**Background**

A builder of robot arms needs a flat strain-wave gear reducer with its own output bearing. It sits in a joint between a fast motor and the next arm link. Joint length sets how slim the arm can be. The joint supplies motor, brake and encoders.

**Goals**

- Ratio 100:1.
- Output torque: 28 N m rated, 57 N m at every start and stop, 95 N m momentarily.
- Rated input speed 3,500 rpm.
- Tilting moment on the output: 90 N m.
- Backlash at most 20 arcseconds.
- Input bearing life 10,000 h at rated torque and 2,000 rpm.
- The output bearing's seal can be replaced.

**Constraints**

- 6,000 units a year.
- At most 25 mm long between the mounting faces, and 30 mm over everything.
- At most 0.7 kg.
- Housing temperature up to 70 °C. Grease must not escape between the fixed and turning flanges. The motor side opens into the joint's sealed housing.
- Fixed flange, on the motor side: 63 h7 pilot, at least 2 mm long; eight M3 screws, class 12.9, equally spaced on a 55.4 mm circle; a face O-ring of 1 mm cord in a groove of 50 mm outside diameter.
- Turning flange: 90 h7 pilot; eight M4 bolts, equally spaced on an 82.4 mm circle; at the rear, a 71 mm host spigot with a 71 x 1 O-ring.
- Input: 8 mm motor shaft with a 2 x 2 key to DIN 6885, entering from the fixed side. Its shoulder and end screw hold the input lengthwise within 0.2 mm.
- The host's faces are flat and square within 0.01 mm.

## Design

## What the joint asks of the gear

I assume an efficiency of 0.7. The motor then gives 28 / (100 x 0.7) = 0.40 N m at rated load and 1.36 N m at the momentary 95 N m. The output turns at 35 rpm.

The flexible gear is bent twice per input turn, or 7,000 times a minute at rated speed, so endurance governs it. Twenty arcseconds at a tooth radius of 22.2 mm is 0.002 mm, which ordinary tolerances can't hold. The mesh has to be matched part to part.

## Fitting the rings inside 90 mm

The host's interfaces nearly fix the radial layout. The M4 holes reach in to a radius of 38.95 mm, so the output bearing must lie inside that. The host's O-ring groove reaches in to 47.4 mm diameter, so the teeth must lie inside that. Tooth roots at 45.05 mm, in a bore opened to 45.4 mm at the front, leave 1 mm of wall. A 50 mm gear would run into the groove.

| Choice | Taken | Alternative | Why it loses |
|---|---|---|---|
| Flexible gear | Hat, brim outward | Cup, closed toward the axis | The diaphragm ends 17.7 mm behind the front face; a boss and an output plate of 4 mm each make 25.7 mm |
| | | Short sleeve in two rigid rings | A second mesh adds its own backlash |
| Output bearing | One row of crossed rollers, 6.5 mm wide | Two rows of angular contact balls | At 6.5 mm each they end 18 mm behind the turning flange's front face; the diaphragm is at 15 mm, and moving it back by 3 mm uses up the 25 mm with no clearance left |
| Body | Bearing outer ring is the flange | Thin bearing in a light housing | Only 1.4 mm lies between track and bolt holes |
| Loading the rollers | Radial hole and plug | Split outer ring | The track would depend on how the host's bolts are tightened |

The all-steel body weighs about 0.29 kg, which the mass limit allows.

## Teeth on a barrel that rocks

The flexspline has 200 teeth and the circular spline 202, so each input turn sets the output back by two teeth. The cam lifts the barrel 0.20 mm over the balls. The barrel rocks about its diaphragm, so the lift is 0.23 mm at the mouth and 0.15 mm at the rear of the 5.5 mm teeth.

At the mouth the teeth engage by 22.235 + 0.23 - 22.185 = 0.28 mm, with 0.06 mm left at the roots. Across the oval they part by 0.18 mm at the mouth and 0.10 mm at the rear. A double-arc flank suits this range of heights, and a full root radius of 0.165 mm spares the flexspline.

Cams are sorted by major axis in 0.005 mm steps and paired with measured splines to take out the play.

## A 0.3 mm wall for 95 N m

The barrel is 0.3 mm thick. The diaphragm thins from 0.3 to 0.2 mm away from the bend, which keeps bending off its root. The highest shear is where 0.2 mm begins, at 26 mm radius: 95,000 / (2π x 26² x 0.2) = 112 MPa. That is low for steel at 42 HRC, but the rocking also bends the diaphragm twice per input turn, and this reversed stress has still to be worked out.

The tooth roots are the critical place. I estimate a reversed stress of 845 MPa at 57 N m, against 920 MPa for peened roots and 660 MPa for unpeened ones. Shot peening is therefore part of the design.

## The wave generator

An oval cam, 32.41 x 31.61 mm, bends a thin ball bearing of 32 x 43 x 4.5 mm. It has 21 balls of 4.5 mm, since 23 balls of 4 mm would last only about 7,600 h at 2,000 rpm, 2,400 h too few. Balls of 5 mm would last longer still, but would take another 1 mm off the oval's diameter and leave only about 0.5 mm of it outside the screw countersinks.

The hub clamps to the cam and shuts the bearing's inner ring in against a lip. At 1.36 N m the key carries 340 N on about 7 x 0.8 mm, or 61 MPa. A rigid hub saves the length of a floating coupling and relies on the host's true faces.

## The output bearing and its plug

There are 44 rollers of 3.5 x 3.4 mm on a 70 mm circle, alternately crossed. At 90 N m the worst roller carries 90 / (11 x 0.035) x √2 = 331 N. On 2.2 mm of contact length that gives about 1,800 MPa, against the usual static limit of 4,000 MPa.

A crossed roller spans 4.7 mm and enters through a 5.5 mm hole midway between two bolt holes. A pinned plug carries the track across that hole. Acetal spacers keep the rollers apart, with 0.9 mm of play round the whole track.

## Pieces at 6,000 a year

| Piece | Material | Process and what it asks |
|---|---|---|
| Outer, inner ring | 100Cr6 | Forged, turned, track induction hardened, ground; relief at the groove root |
| Circular spline | 42CrMo4 | Forged, turned, through broached, teeth hardened to 50 HRC; bore open at both ends |
| Flexspline | 42CrMo4 | Forged, turned thick, blind broached, hardened, peened, ground thin; 1.5 mm run-out behind the teeth |
| Loading plug | 100Cr6 | Turned, hardened; notch and pin hole ground with its ring |
| Cam | 42CrMo4 | Turned from tempered bar; oval and bore finished in one set-up |
| Hub | C45 | Turned, reamed, keyway broached through |
| Cage | PA6-GF30 | Injection moulded; open pockets, no undercut |
| Roller spacer | Acetal | Injection moulded in five thicknesses, gauged |

Bought parts are the flexible bearing, rollers, oil seal, O-ring, pins and screws. The flexible bearing, rollers and seal are made to order.

## Clamping, sealing and leads

Sixteen M2.5 screws join circular spline and inner ring: 16 x 2,400 N x 0.15 x 28 mm = 161 N m. The host's eight M3 screws grip 8 x 3,600 N x 0.15 x 27.7 mm = 120 N m. Two countersunk M3 screws hold the flexspline only until the host's bolts are in. The host's face is flat, and M4 cap heads would stand 4 mm proud of ours, so these heads are sunk 0.1 mm below it. They are only lightly tightened, so that the spigot still centres.

A 63 x 70 x 3 lip seal runs on the host's pilot diameter, and an O-ring seals the flexspline's spigot. The inner ring's threads are blind, so no hole opens the grease room. There are no cables.

## Assembly and service

1. Press the seal into the outer ring from behind, and the dowel into the inner ring.
2. Set the inner ring in place, feed in rollers and spacers, then close the hole with the plug, in a film of sealant, and pin it.
3. Fit the circular spline from the front, through the seal, with a film of sealant on its seat round the screw holes.
4. Fit O-ring and flexspline from behind.
5. Assemble the wave generator and ease it in from the front while turning it.

To change the seal, reverse this. A collet grips the pin's end, and an M2.5 thread draws the plug.

## Check against the brief

The model that follows doesn't yet have the stronger tooth roots called for here; they hold up its release.

| Target | Verdict |
|---|---|
| Ratio 100:1 | Met: 200 / 2 |
| 28 N m rated at 3,500 rpm | To be tested |
| 57 N m at every start and stop | Missed, and still to be tested: root margin 920 / 845 = about 1.1, and only with peening. If the flexspline breaks, a brake on the motor's side can't stop the arm dropping, so the root stress must fall to 920 / 1.4 = 657 MPa, the usual margin for gear teeth. A longer barrel with wider teeth has to be worked out for this, and may use up the 3 mm of length left |
| 95 N m momentary | To be tested; the host's M3 joint holds 120 N m, 1.3 times the load. The tooth roots' stress at 95 N m must first be worked out against yield, together with the stronger roots |
| Tilting 90 N m | Met: about 1,800 MPa on the rollers; the worst M3 screw sees 90 / (4 x 0.0277) = 812 N, within its 3,600 N preload |
| Backlash 20 arcseconds | To be tested on paired parts |
| Bearing life 10,000 h | Not shown yet: the 7,600 h of 23 balls of 4 mm is itself an estimate, so the ball loads at 28 N m have to be worked out with the bearing's maker. Scaled from it, 7,600 x (4.5 / 4)^5.4 x (21 / 23)² = about 12,000 h estimated at 2,000 rpm, and 6,800 h at 3,500 rpm |
| Replaceable seal | Met |
| Length 25 / 30 mm | Met: 22 mm, both between faces and over everything |
| Mass 0.7 kg | Met: about 0.6 kg, with 0.55 kg aimed at |
| 70 °C | Met for the spacers: 64 mm of acetal x 110e-6 x 50 K = 0.35 mm, within the least play of 0.7 mm. Not shown for grease, cage and seals: the gear's own heat, 0.40 N m x 367 rad/s x 0.3 = 44 W at rated load and speed, comes on top, and their temperature has to be worked out |
| Grease held between flanges | To be tested |
| Host interfaces | Met: the 63 h7 pilot is 2.5 - 0.3 = 2.2 mm long inside its chamfer, against 2 mm; at the rear the two screw heads take 1.65 + 0.1 = 1.75 mm of the 2.5 mm flange, so nothing stands proud of it |

I accept these weak spots:

- The flexible bearing's balls limit life, to about 6,800 h at a steady 3,500 rpm.
- The outer ring is only 0.95 mm thick between grease room and bolt holes.
- Plug and ring must stay together as a pair.
- Full torque is allowed only once the host's bolts clamp both flanges.
- The gear can be driven backwards, so the joint's brake must hold the load.

design.py (build123d, millimetres) builds the pieces and their assembly, and ends with product, the parts list, where each made piece names the folder of its shop programs. Its other words: bodies: what moves as one, the first standing still; joins: how the copies of a body hold; joints: a tree, each at 0 in the pose drawn; flexible: thin and springy; couples: gears, screws, belts and cables; order: each copy with the way it comes from, and how far; show: about six seconds of the product at work; stands: false if it is held, hung or bolted down; mounted: what a wall, door or bench holds; hosted: borne by the machine named in part_of; planet: wheels on a carrier; part_of: the larger machine; yearly: how many are made in a year; spec: the ratings, loads, sizes and flows of such a product; tolerances: datums, sizes and fits that matter, by piece.

FILE: design.py
"""Ultra-flat hat-type strain-wave reducer, size 20, 100:1, with a crossed roller output bearing.

The motor shaft turns the hub and the oval cam. Through the flexible bearing the cam bends the
flexspline's 200 teeth into the circular spline's 202 at two opposite zones, so that each turn sets
the flexspline back by two teeth. Circular spline and inner ring stand still; flexspline and outer
ring are the output. The flexspline and the flexible bearing's rings are springs: they are drawn
round, as they are cut, and the cam is drawn into them by the wave's height.
"""
from math import atan, cos, degrees, pi, radians, sin, sqrt, tan

from build123d import *


# Edges and fits
EDGE, SMALL_EDGE = 0.3, 0.15
PILOT_PLAY, PRESS = 0.006, 0.01  # on the diameter
DRILL_POINT = 140

# Gearing
FLEX_TEETH, RING_TEETH = 200, 202
# Double-arc teeth of module 0.22: each gap has a full root radius, a short straight flank, a shallow working arc and a rounded tip.
# The barrel rocks about its diaphragm, so the wave is 0.23 high at the mouth and 0.15 at the teeth's rear end.
# The flanks suit all these heights: they close without play along the whole face, at the mouth on the major axis,
# over the balls 13 degrees from it and at the rear end 34 degrees from it. The working arcs carry the torque, also at start and stop.
# The tip rounds let entering teeth pass each other, also at the momentary torque.
WAVE = 0.2  # radial deflection over the balls: outward along the keyway, inward across it
TOOTH_WIDTH, ROOT_R, FLANK_ANGLE, WORK_R, WORK_ARC, TIP_ARC = 5.5, 0.165, 8, 0.3, 28, 47
FLEX_ROOT_D, FLEX_TIP_D, FLEX_FLANK, FLEX_TIP_R = 43.79, 44.47, 0.025, 0.16
RING_ROOT_D, RING_TIP_D, RING_FLANK, RING_TIP_R = 45.05, 44.37, 0.045, 0.14
RATIO = FLEX_TEETH / (RING_TEETH - FLEX_TEETH)

# Ratings, in N m and turns a minute
RATED_TORQUE, PEAK_TORQUE, MOMENTARY_TORQUE, RATED_RPM = 28, 57, 95, 3500
TILTING_MOMENT, EFFICIENCY = 90, 0.7

# Outer ring
OUTER_D, OUTER_W, OUTER_EDGE = 90, 17, 0.4  # 90 h7 is the host's pilot
BOLT_CIRCLE, BOLT_HOLE, BOLTS = 82.4, 4.5, 8  # ISO 273 medium clearance for M4
WALL_BORE = 63.3
WALL_T, SEAL_D, SEAL_W = 1.2, 70, 3  # the oil seal lies behind the front wall
SEAL_PRESS, SEAL_LEAD_IN, CORNER_R = 0.25, 0.8, 0.5  # DIN 3760 oversize for a rubber-covered case
REGISTER_D, REGISTER_L = 74, 2  # centres the flexspline
ROOM_D, ROOM_Z, ROOM_W = 76, -11.8, 1.6  # grease room
CORD, GLAND_DEPTH, GLAND_W = 1, 0.75, 1.3  # ISO 3601-2 face seal for a 1 mm cord
GLAND_D, UNDERCUT_W = 74.2, 0.8  # the O-ring lies ahead of the flexspline's spigot, in the register's undercut
KEEPER_M, KEEPER_CIRCLE, KEEPERS, KEEPER_ANGLE = 3, 81.4, 2, 67.5  # retaining screws, the same as the hub's
KEEPER_SUNK, KEEPER_THREAD, KEEPER_DRILL, KEEPER_DEPTH = 0.1, 7, 2.5, 8.5  # sunk below the rear face, where the host is flat
GLAND_Z, SEAL_END, O_RING_BORE = REGISTER_L + GLAND_DEPTH - OUTER_W, -WALL_T - SEAL_W, REGISTER_D - 2 * CORD

# Crossed roller bearing
TRACK_D, TRACK_GAP, INNER_W = 70, 1, 6.5
INNER_THREAD, INNER_DEPTH = 4.5, 5.3  # blind, so that no hole opens the grease room
ROLLER_D, ROLLER_L, ROLLERS = 3.5, 3.4, 44  # their size group sets the preload
TRACK_HALF, OUTER_LAND, INNER_LAND = ROLLER_D / sqrt(2), TRACK_D + TRACK_GAP, TRACK_D - TRACK_GAP
RELIEF_W, RELIEF_DEPTH = 0.8, 0.1  # grinding relief and grease channel at the root of each groove
SPACER_D, SPACER_L, RECESS_D, RECESS_DEPTH = 3.3, 1.46, 1.8, 0.2  # crossed rollers stand 1.48 apart, so 0.9 of play is left round the whole track
SPACER_TILT = degrees(atan(sin(pi / ROLLERS)))  # at which a spacer lies flat on both its rollers
PLUG_D, PLUG_ANGLE, PLUG_SUNK, PLUG_RELIEF_W = 5.5, 202.5, 0.15, 1
SLOT_W, SLOT_DEPTH, PULL_M, PULL_THREAD, PULL_DEPTH = 1, 0.5, 2.5, 2.8, 3.8  # the plug is turned by its slot, and held and drawn by its thread like a hard ISO 8735 dowel
PIN_D, PIN_L, PIN_CIRCLE, PIN_DEPTH, PIN_SUNK = 3, 14, 81, 15, 0.2  # ISO 2338 m6 in H7, shut in by the flexspline's flange
COLLET_D, COLLET_DEPTH = 5, 2.8  # room round the pin's end for a puller's collet
PLUG_BODY, PLUG_END = PLUG_D - PILOT_PLAY, OUTER_D / 2 - PLUG_SUNK

# Circular spline
SPLINE_D, SPLINE_RISE, MOUTH_D, FACE_GROOVE_D = 63, 2.5, 45.4, 50  # 63 h7 is the host's pilot and the seal's track
SPLINE_T, PILOT_D, PILOT_L, LIP_LEAD_IN = 7.5, 49, 1.5, 0.6
SCREW_CIRCLE, SCREW_M, SCREW_HEAD, SCREW_KEY = 56, 2.5, 4.5, 2  # ISO 4762
SCREW_L, SCREW_HOLE = 8, 2.9
COUNTERBORE_D, COUNTERBORE_DEPTH = 5, 2.9
MOUNT_CIRCLE, MOUNT_HOLE, MOUNTS = 55.4, 3.2, 8  # ISO 273 fine clearance for M3
MOUNT_M = 3  # the host's screws reach through into the inner ring
DOWEL_D, DOWEL_L, DOWEL_PROUD, DOWEL_ANGLE = 2.5, 6, 2, 37.5  # ISO 2338; it keeps the host's holes in line with their threads
DOWEL_SLOT_W, DOWEL_SLOT_L, DOWEL_SLOT_DEPTH = 2.53, 3.5, 2.4  # radial, so that the pilot alone centres
DOWEL_HOLE = DOWEL_D - PRESS
SPLINE_PILOT, SPLINE_END = PILOT_D - PILOT_PLAY, -SPLINE_T - PILOT_L
HOLE_PITCH = 360 / (3 * MOUNTS)
MOUNT_ANGLES = [HOLE_PITCH * k for k in range(3 * MOUNTS) if k % 3 == 1]
SCREW_ANGLES = [HOLE_PITCH * k for k in range(3 * MOUNTS) if k % 3 != 1]

# Flexspline
FLANGE_T = 2.5
FLANGE_D = OUTER_D - 0.2  # stays below the outer ring's pilot
BARREL_T, BEND_R, TOOTH_RUN_OUT = 0.3, 1.2, 1.5
DIAPHRAGM_T, THICK_D, THIN_D = 0.2, 46.5, 52  # as thick as the barrel at the bend, then thinner, which takes the bending off its root
RIM_BORE = 71  # H7, for the host's spigot
SPIGOT_D = REGISTER_D - PILOT_PLAY
REAR_GLAND_D = RIM_BORE + 2 * GLAND_W  # for the host's O-ring 71 x 1, round the host's spigot

# Wave generator, with its major axis and keyway along x
BEARING_D, BALL_D, BALL_CIRCLE, BALLS, BALL_ANGLE = 43, 4.5, 37.5, 21, 180
BEARING_BORE, BEARING_W, GROOVE_R, GROOVE_DEPTH = 32, 4.5, 2.32, 0.4
FLEX_BORE = BEARING_D - PRESS
BARREL_D = FLEX_BORE + 2 * BARREL_T
CAGE_T, CAGE_TIP, POCKET_D = 2, 1.4, 4.8
CAGE_BACK, CAGE_DRAFT = 3.35, 1
LIP_D, LIP_T = 34, 0.4
CAM_T, CAM_LEAD_IN = 5, 0.5
CAM_MAJOR, CAM_MINOR = (BEARING_BORE + PRESS) / 2 + WAVE, (BEARING_BORE + PRESS) / 2 - WAVE
HUB_D, HUB_L = 17, 8
HUB_SPIGOT = HUB_D - PILOT_PLAY
SHAFT_D, KEY_W, KEY_DEPTH = 8, 2, 1  # bore 8 H7 for the motor shaft, with a DIN 6885 key 2 x 2
SHAFT_LEAD_IN, BORE_EDGE = 0.3, 0.7  # at the front, where the motor shaft enters, and at the rear
HUB_FLANGE_D = 34  # the flange shuts the bearing's inner ring in against the lip
CAGE_STOP_D, CAGE_STOP_GAP = BALL_CIRCLE, 0.5  # a rim that keeps the cage on the balls
CAGE_STOP_Z = -LIP_T - BEARING_W / 2 - CAGE_BACK - CAGE_STOP_GAP
HUB_SCREW_CIRCLE, HUB_SCREWS, HUB_SCREW_ANGLE = 24.5, 4, 45
HUB_SCREW_M, HUB_HEAD_D, HUB_HEAD_H, COUNTERSINK_D = 3, 5.5, 1.65, 6  # ISO 7046
CROSS_SPAN, CROSS_W = 2.8, 0.6
HUB_SCREW_L, HUB_SCREW_HOLE, CROSS_DEPTH = 8, 3.2, 1.6
HEAD_RIM = HUB_HEAD_H - (HUB_HEAD_D - HUB_SCREW_M) / 2
COUNTERSINK_SUNK = HEAD_RIM - (COUNTERSINK_D - HUB_HEAD_D) / 2  # sets the head flush
PULLER_CIRCLE, PULLER_HOLE, PULLER_ANGLES = 23.5, 5.3, (90, 270)  # a puller's hooks and the grease pass through cam and hub
PULLER_EDGE = 0.8  # at the rear

# Places along the axis, from the outer ring's front face toward the input side
CAM_Z = 0.7
MOUTH_Z = CAM_Z - LIP_T  # the flexspline's open end and the flexible bearing's face
BALL_Z = MOUTH_Z - BEARING_W / 2
INNER_Z = SPLINE_RISE - SPLINE_T
TRACK_Z = INNER_Z - INNER_W / 2
MAJOR_ANGLE = 90

# Places on the flexspline, from its mouth, and on the circular spline, from its face
FLEX_SEAT = -OUTER_W - MOUTH_Z
FLEX_BACK, DIAPHRAGM_FRONT = FLEX_SEAT - FLANGE_T, FLEX_SEAT + REGISTER_L
DIAPHRAGM_BACK, REAR_GLAND_Z = DIAPHRAGM_FRONT - DIAPHRAGM_T, FLEX_BACK + GLAND_DEPTH
BEND_Z = DIAPHRAGM_BACK + BARREL_T
TEETH_FRONT = MOUTH_Z - SPLINE_RISE
TEETH_BACK = TEETH_FRONT - TOOTH_WIDTH

PITCHES = {2.5: 0.45, 3: 0.5, 4: 0.7}  # ISO 261 coarse
DOWN, UP = (Align.CENTER, Align.CENTER, Align.MAX), (Align.CENTER, Align.CENTER, Align.MIN)


def polar(r, angle):
    return r * cos(radians(angle)), r * sin(radians(angle))


def spread(count, start=0):
    return [start + 360 * k / count for k in range(count)]


def on_circle(d, angles):
    return [polar(d / 2, a) for a in angles]


BOLT_PLACES = on_circle(BOLT_CIRCLE, spread(BOLTS))
KEEPER_PLACES = on_circle(KEEPER_CIRCLE, spread(KEEPERS, KEEPER_ANGLE))
PIN_PLACE = polar(PIN_CIRCLE / 2, PLUG_ANGLE)
DOWEL_PLACE = polar(SCREW_CIRCLE / 2, DOWEL_ANGLE)
SCREW_PLACES = on_circle(SCREW_CIRCLE, SCREW_ANGLES)
MOUNT_PLACES = on_circle(MOUNT_CIRCLE, MOUNT_ANGLES)
HUB_SCREW_PLACES = on_circle(HUB_SCREW_CIRCLE, spread(HUB_SCREWS, HUB_SCREW_ANGLE))
PULLER_PLACES = on_circle(PULLER_CIRCLE, PULLER_ANGLES)
RING_GAP_ANGLE, FLEX_GAP_ANGLE = MAJOR_ANGLE, MAJOR_ANGLE + 180 / FLEX_TEETH  # a tooth faces a gap on the major axis


def disc(d, z0, z1, mode=Mode.ADD):
    """A step of a turned piece, between two places on its axis."""
    with Locations((0, 0, (z0 + z1) / 2)):
        Cylinder(d / 2, abs(z1 - z0), mode=mode)


def rims(piece, *places):
    """The round edges of the given diameters and heights."""
    circles = piece.edges().filter_by(GeomType.CIRCLE)
    return [e for e in circles for d, z in places if abs(2 * e.radius - d) < 1e-4 and abs(e.arc_center.Z - z) < 1e-4]


def point_length(d):
    return d / 2 / tan(radians(DRILL_POINT / 2))


def blind_hole(d, depth):
    """A drilled hole along the place's z axis, with the drill's point."""
    Cylinder(d / 2, depth, align=UP, mode=Mode.SUBTRACT)
    with Locations((0, 0, depth)):
        Cone(d / 2, 0, point_length(d), align=UP, mode=Mode.SUBTRACT)


def tooth_gap(flank, tip_r):
    """One gap, from its root at the origin along x to just past the tips."""
    with BuildSketch(mode=Mode.PRIVATE) as gap:
        with BuildLine():
            root = CenterArc((ROOT_R, 0), ROOT_R, 270 - FLANK_ANGLE, 2 * FLANK_ANGLE - 180)
            straight = PolarLine(root @ 1, flank, FLANK_ANGLE)
            work = JernArc(straight @ 1, straight % 1, WORK_R, WORK_ARC)
            tip = JernArc(work @ 1, work % 1, tip_r, TIP_ARC)
            mirror([straight, work, tip], Plane.XZ)
            end = tip @ 1
            Line(end, (end.X, -end.Y))
        make_face()
    return gap.sketch


def roller_groove(z, side, relief=RELIEF_W):
    """Section of the 90 degree track, with the relief of the outer (side 1) or inner ring (-1)."""
    with BuildSketch(Plane.XZ, mode=Mode.PRIVATE) as groove:
        with Locations((TRACK_D / 2, z)):
            Rectangle(ROLLER_D, ROLLER_D, rotation=45)
        with Locations((TRACK_D / 2 + side * RELIEF_DEPTH, z)):
            Rectangle(2 * TRACK_HALF, relief)
    return groove.sketch


def make_outer_ring():
    """The crossed roller bearing's outer ring, which is the unit's body and output flange."""
    with BuildPart() as ring:
        Cylinder(OUTER_D / 2, OUTER_W, align=DOWN)
        Hole(WALL_BORE / 2)
        disc(SEAL_D, -WALL_T, SEAL_END, Mode.SUBTRACT)
        with Locations((0, 0, SEAL_END)):
            Cone(OUTER_LAND / 2, SEAL_D / 2, SEAL_LEAD_IN, align=DOWN, mode=Mode.SUBTRACT)
        disc(OUTER_LAND, SEAL_END - SEAL_LEAD_IN, GLAND_Z, Mode.SUBTRACT)
        disc(ROOM_D, ROOM_Z, ROOM_Z - ROOM_W, Mode.SUBTRACT)
        disc(REGISTER_D, GLAND_Z, -OUTER_W, Mode.SUBTRACT)
        disc(GLAND_D, GLAND_Z, GLAND_Z - UNDERCUT_W, Mode.SUBTRACT)
        revolve(roller_groove(TRACK_Z, 1), Axis.Z, mode=Mode.SUBTRACT)
        fillet(rims(ring, (SEAL_D, -WALL_T)), CORNER_R)
        fillet(rims(ring, (ROOM_D, ROOM_Z), (ROOM_D, ROOM_Z - ROOM_W)), EDGE)
        chamfer(rims(ring, (OUTER_D, 0)), OUTER_EDGE)
        chamfer(rims(ring, (OUTER_D, -OUTER_W), (REGISTER_D, -OUTER_W), (OUTER_LAND, GLAND_Z)), EDGE)
        with Locations(*BOLT_PLACES):
            Hole(BOLT_HOLE / 2)
        with Locations(*[(x, y, -OUTER_W) for x, y in KEEPER_PLACES]):
            Cylinder(KEEPER_M / 2, KEEPER_THREAD, align=UP, mode=Mode.SUBTRACT)
            blind_hole(KEEPER_DRILL, KEEPER_DEPTH)
        with BuildSketch(Plane((0, 0, TRACK_Z), z_dir=(*polar(1, PLUG_ANGLE), 0))):  # loading hole
            Circle(PLUG_D / 2)
        extrude(amount=OUTER_D, mode=Mode.SUBTRACT)
        with Locations((*PIN_PLACE, -OUTER_W)):
            Cylinder(COLLET_D / 2, COLLET_DEPTH, align=UP, mode=Mode.SUBTRACT)
            blind_hole(PIN_D, PIN_DEPTH)
    return ring.part


def make_loading_plug():
    """Lies along x. Its notch is a part of the outer ring's track, ground flush with it, so its origin is the track's centre."""
    with BuildPart() as plug:
        with BuildSketch(Plane.YZ.offset(OUTER_LAND / 2)):
            Circle(PLUG_BODY / 2)
        extrude(amount=PLUG_END - OUTER_LAND / 2)
        chamfer(plug.edges().filter_by(GeomType.CIRCLE), SMALL_EDGE)
        revolve(roller_groove(0, 1, PLUG_RELIEF_W).rotate(Axis.Z, 180), Axis.Z, mode=Mode.SUBTRACT)
        with Locations((PIN_CIRCLE / 2, 0)):
            Hole(PIN_D / 2)
        with Locations(Location((PLUG_END, 0, 0), (0, -90, 0))):
            Box(PLUG_D, SLOT_W, SLOT_DEPTH, align=UP, mode=Mode.SUBTRACT)
            Cylinder(PULL_M / 2, PULL_THREAD, align=UP, mode=Mode.SUBTRACT)
            blind_hole(PULL_M - PITCHES[PULL_M], PULL_DEPTH)
    return plug.part


def make_inner_ring():
    with BuildPart() as ring:
        Cylinder(INNER_LAND / 2, INNER_W, align=DOWN)
        Hole(PILOT_D / 2)
        chamfer(ring.edges().filter_by(GeomType.CIRCLE), EDGE)
        revolve(roller_groove(-INNER_W / 2, -1), Axis.Z, mode=Mode.SUBTRACT)
        for thread, places in ((SCREW_M, SCREW_PLACES), (MOUNT_M, MOUNT_PLACES)):
            with Locations(*[Location(place, (180, 0, 0)) for place in places]):
                Cylinder(thread / 2, INNER_THREAD, align=UP, mode=Mode.SUBTRACT)
                blind_hole(thread - PITCHES[thread], INNER_DEPTH)
        with Locations(Location(DOWEL_PLACE, (180, 0, 0))):
            blind_hole(DOWEL_HOLE, INNER_DEPTH)
    return ring.part


def make_roller_spacer():
    with BuildPart() as spacer:
        Cylinder(SPACER_D / 2, SPACER_L)
        with Locations((0, 0, SPACER_L / 2), (0, 0, -SPACER_L / 2)):  # grease recesses
            Cylinder(RECESS_D / 2, 2 * RECESS_DEPTH, mode=Mode.SUBTRACT)
    return spacer.part


def make_circular_spline():
    with BuildPart() as spline:
        Cylinder(SPLINE_D / 2, SPLINE_T, align=DOWN)
        disc(SPLINE_PILOT, -SPLINE_T, SPLINE_END)
        Hole(RING_TIP_D / 2)
        disc(MOUTH_D, 0, TEETH_FRONT, Mode.SUBTRACT)
        disc(MOUTH_D, TEETH_BACK, SPLINE_END, Mode.SUBTRACT)
        chamfer(rims(spline, (SPLINE_D, 0), (SPLINE_PILOT, SPLINE_END), (RING_TIP_D, TEETH_BACK)), EDGE)
        chamfer(rims(spline, (SPLINE_D, -SPLINE_T)), LIP_LEAD_IN)
        with BuildSketch():  # groove for the host's O-ring
            Circle(FACE_GROOVE_D / 2)
            Circle(FACE_GROOVE_D / 2 - GLAND_W, mode=Mode.SUBTRACT)
        extrude(amount=-GLAND_DEPTH, mode=Mode.SUBTRACT)
        with Locations(*SCREW_PLACES):
            CounterBoreHole(SCREW_HOLE / 2, COUNTERBORE_D / 2, COUNTERBORE_DEPTH)
        with Locations(*MOUNT_PLACES):
            Hole(MOUNT_HOLE / 2)
        with BuildSketch(Plane.XY.offset(-SPLINE_T)):
            with Locations(DOWEL_PLACE):
                SlotOverall(DOWEL_SLOT_L, DOWEL_SLOT_W, rotation=DOWEL_ANGLE)
        extrude(amount=DOWEL_SLOT_DEPTH, mode=Mode.SUBTRACT)
        with BuildSketch():
            with PolarLocations(RING_ROOT_D / 2, RING_TEETH, RING_GAP_ANGLE):
                add(tooth_gap(RING_FLANK, RING_TIP_R), rotation=180)
        extrude(amount=SPLINE_END, mode=Mode.SUBTRACT)
    return spline.part


def make_flexspline():
    """A hat: toothed mouth, thin barrel, a diaphragm that lets the barrel rock, and a stiff brim."""
    with BuildPart() as flex:
        disc(FLANGE_D, FLEX_SEAT, FLEX_BACK)
        disc(SPIGOT_D, DIAPHRAGM_FRONT, FLEX_SEAT)
        disc(BARREL_D, 0, DIAPHRAGM_FRONT)
        disc(FLEX_TIP_D, 0, -TOOTH_WIDTH)
        with Locations((0, 0, -TOOTH_WIDTH)):
            Cone(BARREL_D / 2, FLEX_TIP_D / 2, TOOTH_RUN_OUT, align=DOWN)
        with Locations((0, 0, DIAPHRAGM_FRONT)):
            Cone(THIN_D / 2, THICK_D / 2, BARREL_T - DIAPHRAGM_T, align=UP)
        disc(FLEX_BORE, 0, FLEX_BACK, Mode.SUBTRACT)
        disc(RIM_BORE, DIAPHRAGM_BACK, FLEX_BACK, Mode.SUBTRACT)
        disc(REAR_GLAND_D, REAR_GLAND_Z, FLEX_BACK, Mode.SUBTRACT)
        fillet(rims(flex, (REAR_GLAND_D, REAR_GLAND_Z)), EDGE)
        fillet(rims(flex, (BARREL_D, BEND_Z), (RIM_BORE, DIAPHRAGM_BACK)), BEND_R)
        fillet(rims(flex, (FLEX_BORE, DIAPHRAGM_BACK)), BEND_R + BARREL_T)
        chamfer(rims(flex, (FLANGE_D, FLEX_SEAT), (FLANGE_D, FLEX_BACK), (SPIGOT_D, DIAPHRAGM_FRONT), (RIM_BORE, REAR_GLAND_Z)), EDGE)
        chamfer(rims(flex, (FLEX_TIP_D, 0), (FLEX_BORE, 0)), SMALL_EDGE)
        with Locations(*BOLT_PLACES):
            Hole(BOLT_HOLE / 2, -FLEX_BACK)
        with Locations(*[Location((x, y, FLEX_BACK + KEEPER_SUNK + COUNTERSINK_SUNK), (180, 0, 0)) for x, y in KEEPER_PLACES]):
            CounterSinkHole(HUB_SCREW_HOLE / 2, COUNTERSINK_D / 2, counter_sink_angle=90)
        with BuildSketch():
            with PolarLocations(FLEX_ROOT_D / 2, FLEX_TEETH, FLEX_GAP_ANGLE):
                add(tooth_gap(FLEX_FLANK, FLEX_TIP_R))
        extrude(amount=-TOOTH_WIDTH - TOOTH_RUN_OUT, mode=Mode.SUBTRACT)
    return flex.part


def make_cam():
    with BuildPart() as cam:
        with BuildSketch(Plane.XY.offset(-CAM_T)):
            Ellipse(CAM_MAJOR, CAM_MINOR)
        extrude(amount=CAM_T - LIP_T)
        chamfer(cam.edges().sort_by(Axis.Z)[0], CAM_LEAD_IN)
        Cylinder(LIP_D / 2, LIP_T, align=DOWN)
        Hole(HUB_D / 2)
        chamfer(rims(cam, (LIP_D, 0), (HUB_D, 0)), SMALL_EDGE)
        chamfer(rims(cam, (HUB_D, -CAM_T)), EDGE)
        with Locations(*HUB_SCREW_PLACES):
            with Locations((0, 0, -COUNTERSINK_SUNK)):
                CounterSinkHole(HUB_SCREW_HOLE / 2, COUNTERSINK_D / 2, counter_sink_angle=90)
        with Locations(*PULLER_PLACES):
            Hole(PULLER_HOLE / 2)
    return cam.part


def make_hub():
    """The motor shaft holds it lengthwise, between its shoulder and an end screw with a washer, and so sets the depth of the wave generator within 0.2."""
    with BuildPart() as hub:
        Cylinder(HUB_SPIGOT / 2, CAM_T, align=DOWN)
        disc(HUB_FLANGE_D, -CAM_T, CAGE_STOP_Z)
        disc(CAGE_STOP_D, CAGE_STOP_Z, -HUB_L)
        Hole(SHAFT_D / 2)
        chamfer(rims(hub, (HUB_SPIGOT, 0)), SMALL_EDGE)
        chamfer(rims(hub, (CAGE_STOP_D, CAGE_STOP_Z), (CAGE_STOP_D, -HUB_L)), EDGE)
        chamfer(rims(hub, (SHAFT_D, 0)), SHAFT_LEAD_IN)
        chamfer(rims(hub, (SHAFT_D, -HUB_L)), BORE_EDGE)
        with BuildSketch():
            Rectangle(SHAFT_D / 2 + KEY_DEPTH, KEY_W, align=(Align.MIN, Align.CENTER))
        extrude(amount=-HUB_L, mode=Mode.SUBTRACT)
        with Locations(*HUB_SCREW_PLACES):
            Hole(HUB_SCREW_M / 2, HUB_L)
        with Locations(*PULLER_PLACES):
            Hole(PULLER_HOLE / 2, HUB_L)
        chamfer(rims(hub, (PULLER_HOLE, -HUB_L)), PULLER_EDGE)
    return hub.part


def make_cage():
    """A comb, about the balls' middle plane. Its pockets are open, without undercut: it lies between the balls and the hub's rim."""
    with BuildPart() as cage:
        with BuildSketch(Plane.XZ):
            with Locations((BALL_CIRCLE / 2, -CAGE_BACK)):
                Trapezoid(CAGE_T, CAGE_BACK + CAGE_TIP, 90 - CAGE_DRAFT, align=(Align.CENTER, Align.MIN))
        revolve(axis=Axis.Z)
        with PolarLocations(BALL_CIRCLE / 2, BALLS):
            Sphere(POCKET_D / 2, mode=Mode.SUBTRACT)
            Cone(POCKET_D / 2, POCKET_D / 2 + CAGE_TIP * tan(radians(CAGE_DRAFT)), CAGE_TIP, align=UP, mode=Mode.SUBTRACT)
    return cage.part


# Bought parts


def make_flexible_ring(side):
    """A ring of the flexible bearing, about the balls' middle plane: side 1 the outer, -1 the inner."""
    seat, race = BEARING_D if side > 0 else BEARING_BORE, BALL_CIRCLE + side * BALL_D
    land = race - 2 * side * GROOVE_DEPTH
    with BuildPart() as ring:
        Cylinder(max(seat, land) / 2, BEARING_W)
        Hole(min(seat, land) / 2)
        chamfer(ring.edges().filter_by(GeomType.CIRCLE), SMALL_EDGE)
        Torus(race / 2 - side * GROOVE_R, GROOVE_R, mode=Mode.SUBTRACT)
    return ring.part


def make_ball():
    with BuildPart() as ball:
        Sphere(BALL_D / 2)
    return ball.part


def make_roller():
    with BuildPart() as roller:
        Cylinder(ROLLER_D / 2, ROLLER_L)
        chamfer(roller.edges().filter_by(GeomType.CIRCLE), SMALL_EDGE)
    return roller.part


def make_oil_seal():
    """A cup with its lip toward the grease; the lip is drawn into the circular spline by its preload."""
    case, lip, preload = 0.9, 0.6, 0.25
    shaft, edge = SPLINE_D / 2, case - SEAL_W
    with BuildPart() as seal:
        Cylinder((SEAL_D + SEAL_PRESS) / 2, SEAL_W, align=DOWN)
        Hole(shaft + lip)
        disc(SEAL_D - 2 * case, -case, -SEAL_W, Mode.SUBTRACT)
        chamfer(rims(seal, (SEAL_D + SEAL_PRESS, 0)), CORNER_R)
        with BuildSketch(Plane.XZ):
            Polygon((shaft + lip, -case), (shaft - preload, edge), (shaft + lip / 2, edge - lip), (shaft + case, edge - lip), (shaft + 2 * lip, -case), align=None)
        revolve(axis=Axis.Z)
    return seal.part


def make_o_ring():
    with BuildPart() as ring:
        Torus((O_RING_BORE + CORD) / 2, CORD / 2)
    return ring.part


def make_cap_screw(d, length, head_d, key):
    with BuildPart() as screw:
        Cylinder(head_d / 2, d, align=UP)
        Cylinder(d / 2, length, align=DOWN)
        fillet(rims(screw, (head_d, d)), d / 10)
        chamfer(rims(screw, (d, -length)), d / 8)
        with BuildSketch(Plane.XY.offset(d)):
            RegularPolygon(key / 2, 6, major_radius=False, rotation=30)
        extrude(amount=-d / 2, mode=Mode.SUBTRACT)
    return screw.part


def make_hub_screw():
    r, head = HUB_SCREW_M / 2, HUB_HEAD_D / 2
    with BuildPart() as screw:
        Cylinder(r, HUB_SCREW_L, align=DOWN)
        chamfer(rims(screw, (HUB_SCREW_M, -HUB_SCREW_L)), EDGE)
        Cylinder(head, HEAD_RIM, align=DOWN)
        with Locations((0, 0, -HEAD_RIM)):
            Cone(r, head, head - r, align=DOWN)
        for plane in (Plane.XZ, Plane.YZ):
            with BuildSketch(plane):
                Polygon((-CROSS_SPAN / 2, 0), (-CROSS_W / 2, -CROSS_DEPTH), (CROSS_W / 2, -CROSS_DEPTH), (CROSS_SPAN / 2, 0), align=None)
            extrude(amount=CROSS_W / 2, both=True, mode=Mode.SUBTRACT)
    return screw.part


def make_pin(d, length):
    with BuildPart() as pin:
        Cylinder(d / 2, length, align=UP)
        chamfer(pin.edges().filter_by(GeomType.CIRCLE), d / 10)
    return pin.part


UNIT = Location((0, 0, OUTER_D / 2), (90, 0, 0))  # on its rim, the input side toward -y
BALL_ANGLES = spread(BALLS, BALL_ANGLE)
ROLLER_ANGLES = spread(ROLLERS, PLUG_ANGLE)
SPACER_ANGLES = spread(ROLLERS, PLUG_ANGLE + 180 / ROLLERS)


def at(z, angle=0, d=0):
    """The place at height z along the axis, turned by an angle, on a circle of diameter d."""
    return UNIT * Rot(0, 0, angle) * Pos(d / 2, 0, z)


if __name__ == "__main__":
    roller, spacer, ball, hub_screw = make_roller(), make_roller_spacer(), make_ball(), make_hub_screw()
    ring_screw = make_cap_screw(SCREW_M, SCREW_L, SCREW_HEAD, SCREW_KEY)
    keeper = make_hub_screw()
    assembly = Compound(children=[
        at(SPLINE_RISE) * make_circular_spline(),  # Circular spline-1
        at(INNER_Z) * make_inner_ring(),  # Inner ring-1
        at(INNER_Z + DOWEL_PROUD - DOWEL_L, DOWEL_ANGLE, SCREW_CIRCLE) * make_pin(DOWEL_D, DOWEL_L),  # Dowel-1
        *[at(SPLINE_RISE - COUNTERBORE_DEPTH) * Pos(x, y) * ring_screw for x, y in SCREW_PLACES],  # Ring screw
        *[at(TRACK_Z, a, TRACK_D) * Rot(0, 45 + 90 * k, 0) * roller for k, a in enumerate(ROLLER_ANGLES)],  # Roller
        *[at(TRACK_Z, a, TRACK_D) * Rot(90 + (-1) ** k * SPACER_TILT, 0, 0) * spacer for k, a in enumerate(SPACER_ANGLES)],  # Roller spacer
        at(0) * make_outer_ring(),  # Outer ring-1
        at(TRACK_Z, PLUG_ANGLE) * make_loading_plug(),  # Loading plug-1
        at(PIN_SUNK - OUTER_W, PLUG_ANGLE, PIN_CIRCLE) * make_pin(PIN_D, PIN_L),  # Plug pin-1
        at(-WALL_T) * make_oil_seal(),  # Oil seal-1
        at(GLAND_Z - GLAND_DEPTH / 2) * make_o_ring(),  # O-ring-1
        at(MOUTH_Z) * make_flexspline(),  # Flexspline-1
        *[at(KEEPER_SUNK - OUTER_W - FLANGE_T) * Pos(x, y) * Rot(180, 0, 0) * keeper for x, y in KEEPER_PLACES],  # Retaining screw
        at(CAM_Z, MAJOR_ANGLE) * make_cam(),  # Cam-1
        at(CAM_Z, MAJOR_ANGLE) * make_hub(),  # Hub-1
        *[at(CAM_Z, MAJOR_ANGLE) * Pos(x, y) * hub_screw for x, y in HUB_SCREW_PLACES],  # Hub screw
        at(BALL_Z) * make_flexible_ring(-1),  # Flexible bearing inner ring-1
        at(BALL_Z) * make_flexible_ring(1),  # Flexible bearing outer ring-1
        *[at(BALL_Z, a, BALL_CIRCLE) * ball for a in BALL_ANGLES],  # Ball
        at(BALL_Z, BALL_ANGLE) * make_cage(),  # Cage-1
    ])


def copies(name, count):
    return [f"{name}-{k + 1}" for k in range(count)]


def hinge(name, on, place):
    return {"name": name, "type": "hinge", "on": on, "moves": name, "at": list(place.position), "axis": FRONT}


def band(d, z, size, position):
    return {"at": [0, -d / 2, z], "size": size, "position": position}


def loaded(copy, angle):
    """The step in which a roller or spacer drops through the loading hole and is carried round the track."""
    step = {"put": [copy], "from": LOADING, "travel": 15}
    if angle != PLUG_ANGLE:
        step["turn"] = {"at": list(UNIT.position), "axis": FRONT, "angle": PLUG_ANGLE - angle}
    return step


STEEL = "#8f8b83 steel"  # the grey of the bare, oiled metal: there is no coat
FRONT, REAR = [0, -1, 0], [0, 1, 0]
CLOSE = [-0.004, 0.004]  # band of the pilots that centre the mesh
LOADING = [cos(radians(PLUG_ANGLE)), 0, sin(radians(PLUG_ANGLE))]
CAGE_RATIO = (BALL_CIRCLE - BALL_D - (BALL_CIRCLE + BALL_D) / RATIO) / (2 * BALL_CIRCLE)
BALL_RATIO = (CAGE_RATIO - 1) * (BALL_CIRCLE - BALL_D) / BALL_D
BALL_BODIES = {f"ball {k + 1}": [copy] for k, copy in enumerate(copies("Ball", BALLS))}
COUNTERSUNK_SCREW = {"bought": f"ISO 7046 countersunk screw M{HUB_SCREW_M} x {HUB_SCREW_L}, cross recess", "material": "steel",
                     "threads": [{"male": True, "d": HUB_SCREW_M, "pitch": PITCHES[HUB_SCREW_M], "from": [0, 0, -CROSS_DEPTH], "to": [0, 0, -HUB_SCREW_L]}]}
# The flexible bearing, the rollers and the oil seal come from their makers in sizes made to order
FLEXIBLE_BEARING = {"bought": f"flexible ball bearing {BEARING_BORE} x {BEARING_D} x {BEARING_W}, P5, matched rings and balls", "material": "bearing steel 100Cr6"}

product = {
    "name": "Ultra-flat strain-wave reducer, size 20, 100:1",
    "yearly": 6000,
    "part_of": "robot joint",
    "stands": False,
    "mounted": ["Circular spline-1"],  # by the host's eight M3 screws; eight M4 bolts through the outer ring take the torque off the flexspline
    "pieces": {
        # The flexspline has 42 HRC and the circular spline's teeth 50. Both are hardened after their teeth are cut, and then ground true to them
        # The flexspline's teeth and roots are shot peened after hardening, with 0.05 mm steel shot, to 700 MPa of compression in the skin; they are not ground after it.
        # Cams are sorted by their major axis in steps of 0.005, and paired with the measured splines to leave no play.
        # Roller spacers are moulded in five thicknesses, 0.04 apart, and gauged; two neighbouring groups are mixed to leave 0.7 to 1.1 of play round the track.
        "Circular spline": {"folder": "circular_spline", "material": "alloy steel 42CrMo4", "finish": STEEL},
        "Inner ring": {"folder": "inner_ring", "material": "bearing steel 100Cr6", "finish": STEEL},
        "Outer ring": {"folder": "outer_ring", "material": "bearing steel 100Cr6", "finish": STEEL},
        "Loading plug": {"folder": "loading_plug", "material": "bearing steel 100Cr6", "finish": STEEL},
        "Flexspline": {"folder": "flexspline", "material": "alloy steel 42CrMo4", "finish": STEEL},
        "Cam": {"folder": "cam", "material": "alloy steel 42CrMo4", "finish": STEEL},
        "Hub": {"folder": "hub", "material": "steel C45", "finish": STEEL},
        "Cage": {"folder": "cage", "material": "PA6-GF30", "finish": "grey plastic"},
        "Roller spacer": {"folder": "roller_spacer", "material": "acetal (POM)", "finish": "white plastic"},
        "Flexible bearing inner ring": {**FLEXIBLE_BEARING, "finish": STEEL, "flexible": True},
        "Flexible bearing outer ring": {**FLEXIBLE_BEARING, "finish": STEEL, "flexible": True},
        "Ball": {**FLEXIBLE_BEARING, "finish": STEEL},
        "Roller": {"bought": f"cylindrical bearing roller {ROLLER_D} x {ROLLER_L}, hardened and ground", "material": "bearing steel 100Cr6", "finish": STEEL},
        "Oil seal": {"bought": f"radial shaft seal {SPLINE_D} x {SEAL_D} x {SEAL_W}, NBR on steel", "material": "rubber NBR", "finish": "black rubber", "grams": 3},
        "O-ring": {"bought": f"ORING {O_RING_BORE}x{CORD}", "material": "rubber NBR"},
        "Plug pin": {"bought": f"ISO2338 {PIN_D}x{PIN_L}"},
        "Dowel": {"bought": f"ISO2338 {DOWEL_D}x{DOWEL_L}"},
        "Ring screw": {"bought": f"ISO4762 M{SCREW_M}x{SCREW_L}", "material": "steel", "finish": STEEL},  # class 12.9, with thread lock
        "Retaining screw": {**COUNTERSUNK_SCREW, "finish": STEEL},  # holds the flange until the host's bolts are in; lightly tightened, so that the spigot centres
        "Hub screw": {**COUNTERSUNK_SCREW, "finish": STEEL},  # with thread lock
    },
    "bodies": {
        "fixed": ["Circular spline-1", "Inner ring-1"],  # with the rollers and spacers, which creep round at half the output's speed
        "output": ["Outer ring-1", "Loading plug-1", "Plug pin-1", "Oil seal-1", "O-ring-1", "Flexspline-1", "Flexible bearing outer ring-1", *copies("Retaining screw", KEEPERS)],
        "input": ["Hub-1", "Cam-1", "Flexible bearing inner ring-1", *copies("Hub screw", HUB_SCREWS)],
        "cage": ["Cage-1"],
        **BALL_BODIES,
    },
    "joins": [
        ["Oil seal-1", "Outer ring-1", "press"],
        ["Dowel-1", "Inner ring-1", "press"],
        ["Flexible bearing inner ring-1", "Cam-1", "press"],  # light: the ring is bent onto the oval and shut in between lip and hub
        ["Flexible bearing outer ring-1", "Flexspline-1", "press"],  # a push fit that the oval keeps tight, and that parts by hand
    ],
    "joints": [
        {**hinge("input", "fixed", UNIT), "hosted": True},  # the host's motor shaft carries the hub
        hinge("output", "fixed", UNIT),
        hinge("cage", "fixed", UNIT),
        *[hinge(name, "cage", at(BALL_Z, a, BALL_CIRCLE)) for name, a in zip(BALL_BODIES, BALL_ANGLES)],
    ],
    "couples": [
        {"follows": "output", "drive": "input", "ratio": -1 / RATIO, "between": ["Flexspline-1", "Cam-1"]},  # by way of the balls and the mesh with the circular spline
        {"follows": "cage", "drive": "input", "ratio": CAGE_RATIO, "between": ["Ball-1", "Flexible bearing outer ring-1"], "friction": True, "planet": True},
        *[{"follows": name, "drive": "input", "ratio": BALL_RATIO, "between": [*copy, "Flexible bearing inner ring-1"], "friction": True, "planet": True} for name, copy in BALL_BODIES.items()],
    ],
    "order": [
        {"put": ["Outer ring-1"]},
        {"put": ["Oil seal-1"], "from": REAR, "travel": 25},
        {"group": "inner ring", "steps": [{"put": ["Inner ring-1"]}, {"put": ["Dowel-1"], "from": FRONT, "travel": 10}]},
        {"put": ["@inner ring"], "from": REAR, "travel": 35},
        *[loaded(f"{name}-{k + 1}", angles[k]) for k in reversed(range(ROLLERS)) for name, angles in (("Roller spacer", SPACER_ANGLES), ("Roller", ROLLER_ANGLES))],
        {"put": ["Loading plug-1"], "from": LOADING, "travel": 15},  # with a film of sealant
        {"put": ["Plug pin-1"], "from": REAR, "travel": 18},
        {"put": ["Circular spline-1"], "from": FRONT, "travel": 30},  # with a film of sealant on its seat, round the screw holes
        {"put": copies("Ring screw", len(SCREW_PLACES)), "from": FRONT, "travel": 50},
        {"put": ["O-ring-1"], "from": REAR, "travel": 50},
        {"put": ["Flexspline-1"], "from": REAR, "travel": 85},
        {"put": copies("Retaining screw", KEEPERS), "from": REAR, "travel": 100},
        {"group": "wave generator", "steps": [
            {"put": ["Flexible bearing inner ring-1", "Flexible bearing outer ring-1", *copies("Ball", BALLS)]},
            {"put": ["Cage-1"], "from": REAR, "travel": 12},
            {"put": ["Cam-1"], "from": FRONT, "travel": 20},
            {"put": ["Hub-1"], "from": REAR, "travel": 25},
            {"put": copies("Hub screw", HUB_SCREWS), "from": FRONT, "travel": 35},
        ]},
        {"put": ["@wave generator"], "from": FRONT, "travel": 100},  # greased, and eased in while it is turned
    ],
    "show": [
        {"move": {"input": 720}, "seconds": 2.5, "steady": True},
        {"move": {"input": 180 * RATIO}, "seconds": 3.5, "steady": True},
    ],
    "tolerances": {
        "Outer ring": {"datums": [[0, BOLT_CIRCLE / 2 + 3, -OUTER_W], [REGISTER_D / 2, 0, REGISTER_L / 2 - OUTER_W]],
                       "features": [band(OUTER_D, -OUTER_W / 2, "h7", 0.01), band(REGISTER_D, REGISTER_L / 2 - OUTER_W, CLOSE, 0.01), band(SEAL_D, SEAL_END + 1, "H8", 0.05),
                                    *[{"at": [*PIN_PLACE, TRACK_Z + side * (PLUG_D / 2 + 1)], "size": "H7", "position": 0.05} for side in (-1, 1)],
                                    {"at": [*polar(PLUG_END - 1, PLUG_ANGLE), TRACK_Z], "size": "H6", "position": 0.1}]},
        "Loading plug": {"features": [{"at": [PLUG_END - 1, PLUG_BODY / 2, 0], "size": CLOSE}, {"at": [PIN_CIRCLE / 2, 0, 2], "size": "H7"}]},
        "Inner ring": {"features": [band(PILOT_D, -INNER_W / 2, CLOSE, 0.01), {"at": [*DOWEL_PLACE, -2], "size": "H7", "position": 0.05},
                                    *[{"at": [x, y, -2], "position": 0.05} for x, y in MOUNT_PLACES]]},
        "Circular spline": {"features": [band(SPLINE_PILOT, -SPLINE_T - PILOT_L / 2, CLOSE, 0.01), band(SPLINE_D, -SPLINE_T / 2, "h7", 0.01),
                                         *[{"at": [x, y, -SPLINE_T / 2], "position": 0.05} for x, y in MOUNT_PLACES]]},
        "Flexspline": {"features": [band(SPIGOT_D, FLEX_SEAT + REGISTER_L / 2, CLOSE, 0.01), band(FLEX_BORE, -TOOTH_WIDTH / 2, "JS5", 0.008),
                                    band(BARREL_D, DIAPHRAGM_FRONT + 3, "js6", 0.01), band(RIM_BORE, REAR_GLAND_Z + 1, "H7", 0.01), band(FLANGE_D, FLEX_SEAT - FLANGE_T / 2, "h10", 0.1),
                                    *[{"at": [0, -(THIN_D + RIM_BORE) / 4, z], "place": 0.01} for z in (DIAPHRAGM_FRONT, DIAPHRAGM_BACK)]]},
        "Cam": {"features": [band(HUB_D, -CAM_T / 2, CLOSE, 0.01)]},  # the oval is finished with this bore, and runs true to it within 0.005
        "Hub": {"features": [{"at": [0, -HUB_SPIGOT / 2, -CAM_T / 2], "size": [-PILOT_PLAY, PILOT_PLAY]}, band(SHAFT_D, -CAM_T / 2, "H7", 0.01)]},  # the spigot is the bore's datum
    },
    "spec": {
        "grams": 550,
        "size": [OUTER_D, None, OUTER_D],
        "rpm": RATED_RPM,
        "mates": [["Outer ring-1", f"PCD {BOLT_CIRCLE}"], ["Circular spline-1", f"PCD {MOUNT_CIRCLE}"]],
        "loads": [
            {"joint": "output", "newton_metres": MOMENTARY_TORQUE},
            {"joint": "input", "newton_metres": MOMENTARY_TORQUE / RATIO / EFFICIENCY},
            {"on": "Outer ring-1", "newtons": 2000 * TILTING_MOMENT / BOLT_CIRCLE, "way": REAR, "at": list(at(0, 90, BOLT_CIRCLE).position)},
        ],
        "work": [{"drive": "input", "by": "motor", "out": "output", "travel": 360 / RATIO, "newtons": 1000 * RATED_TORQUE, "rated": 1000 * PEAK_TORQUE / RATIO / EFFICIENCY}],
    },
}
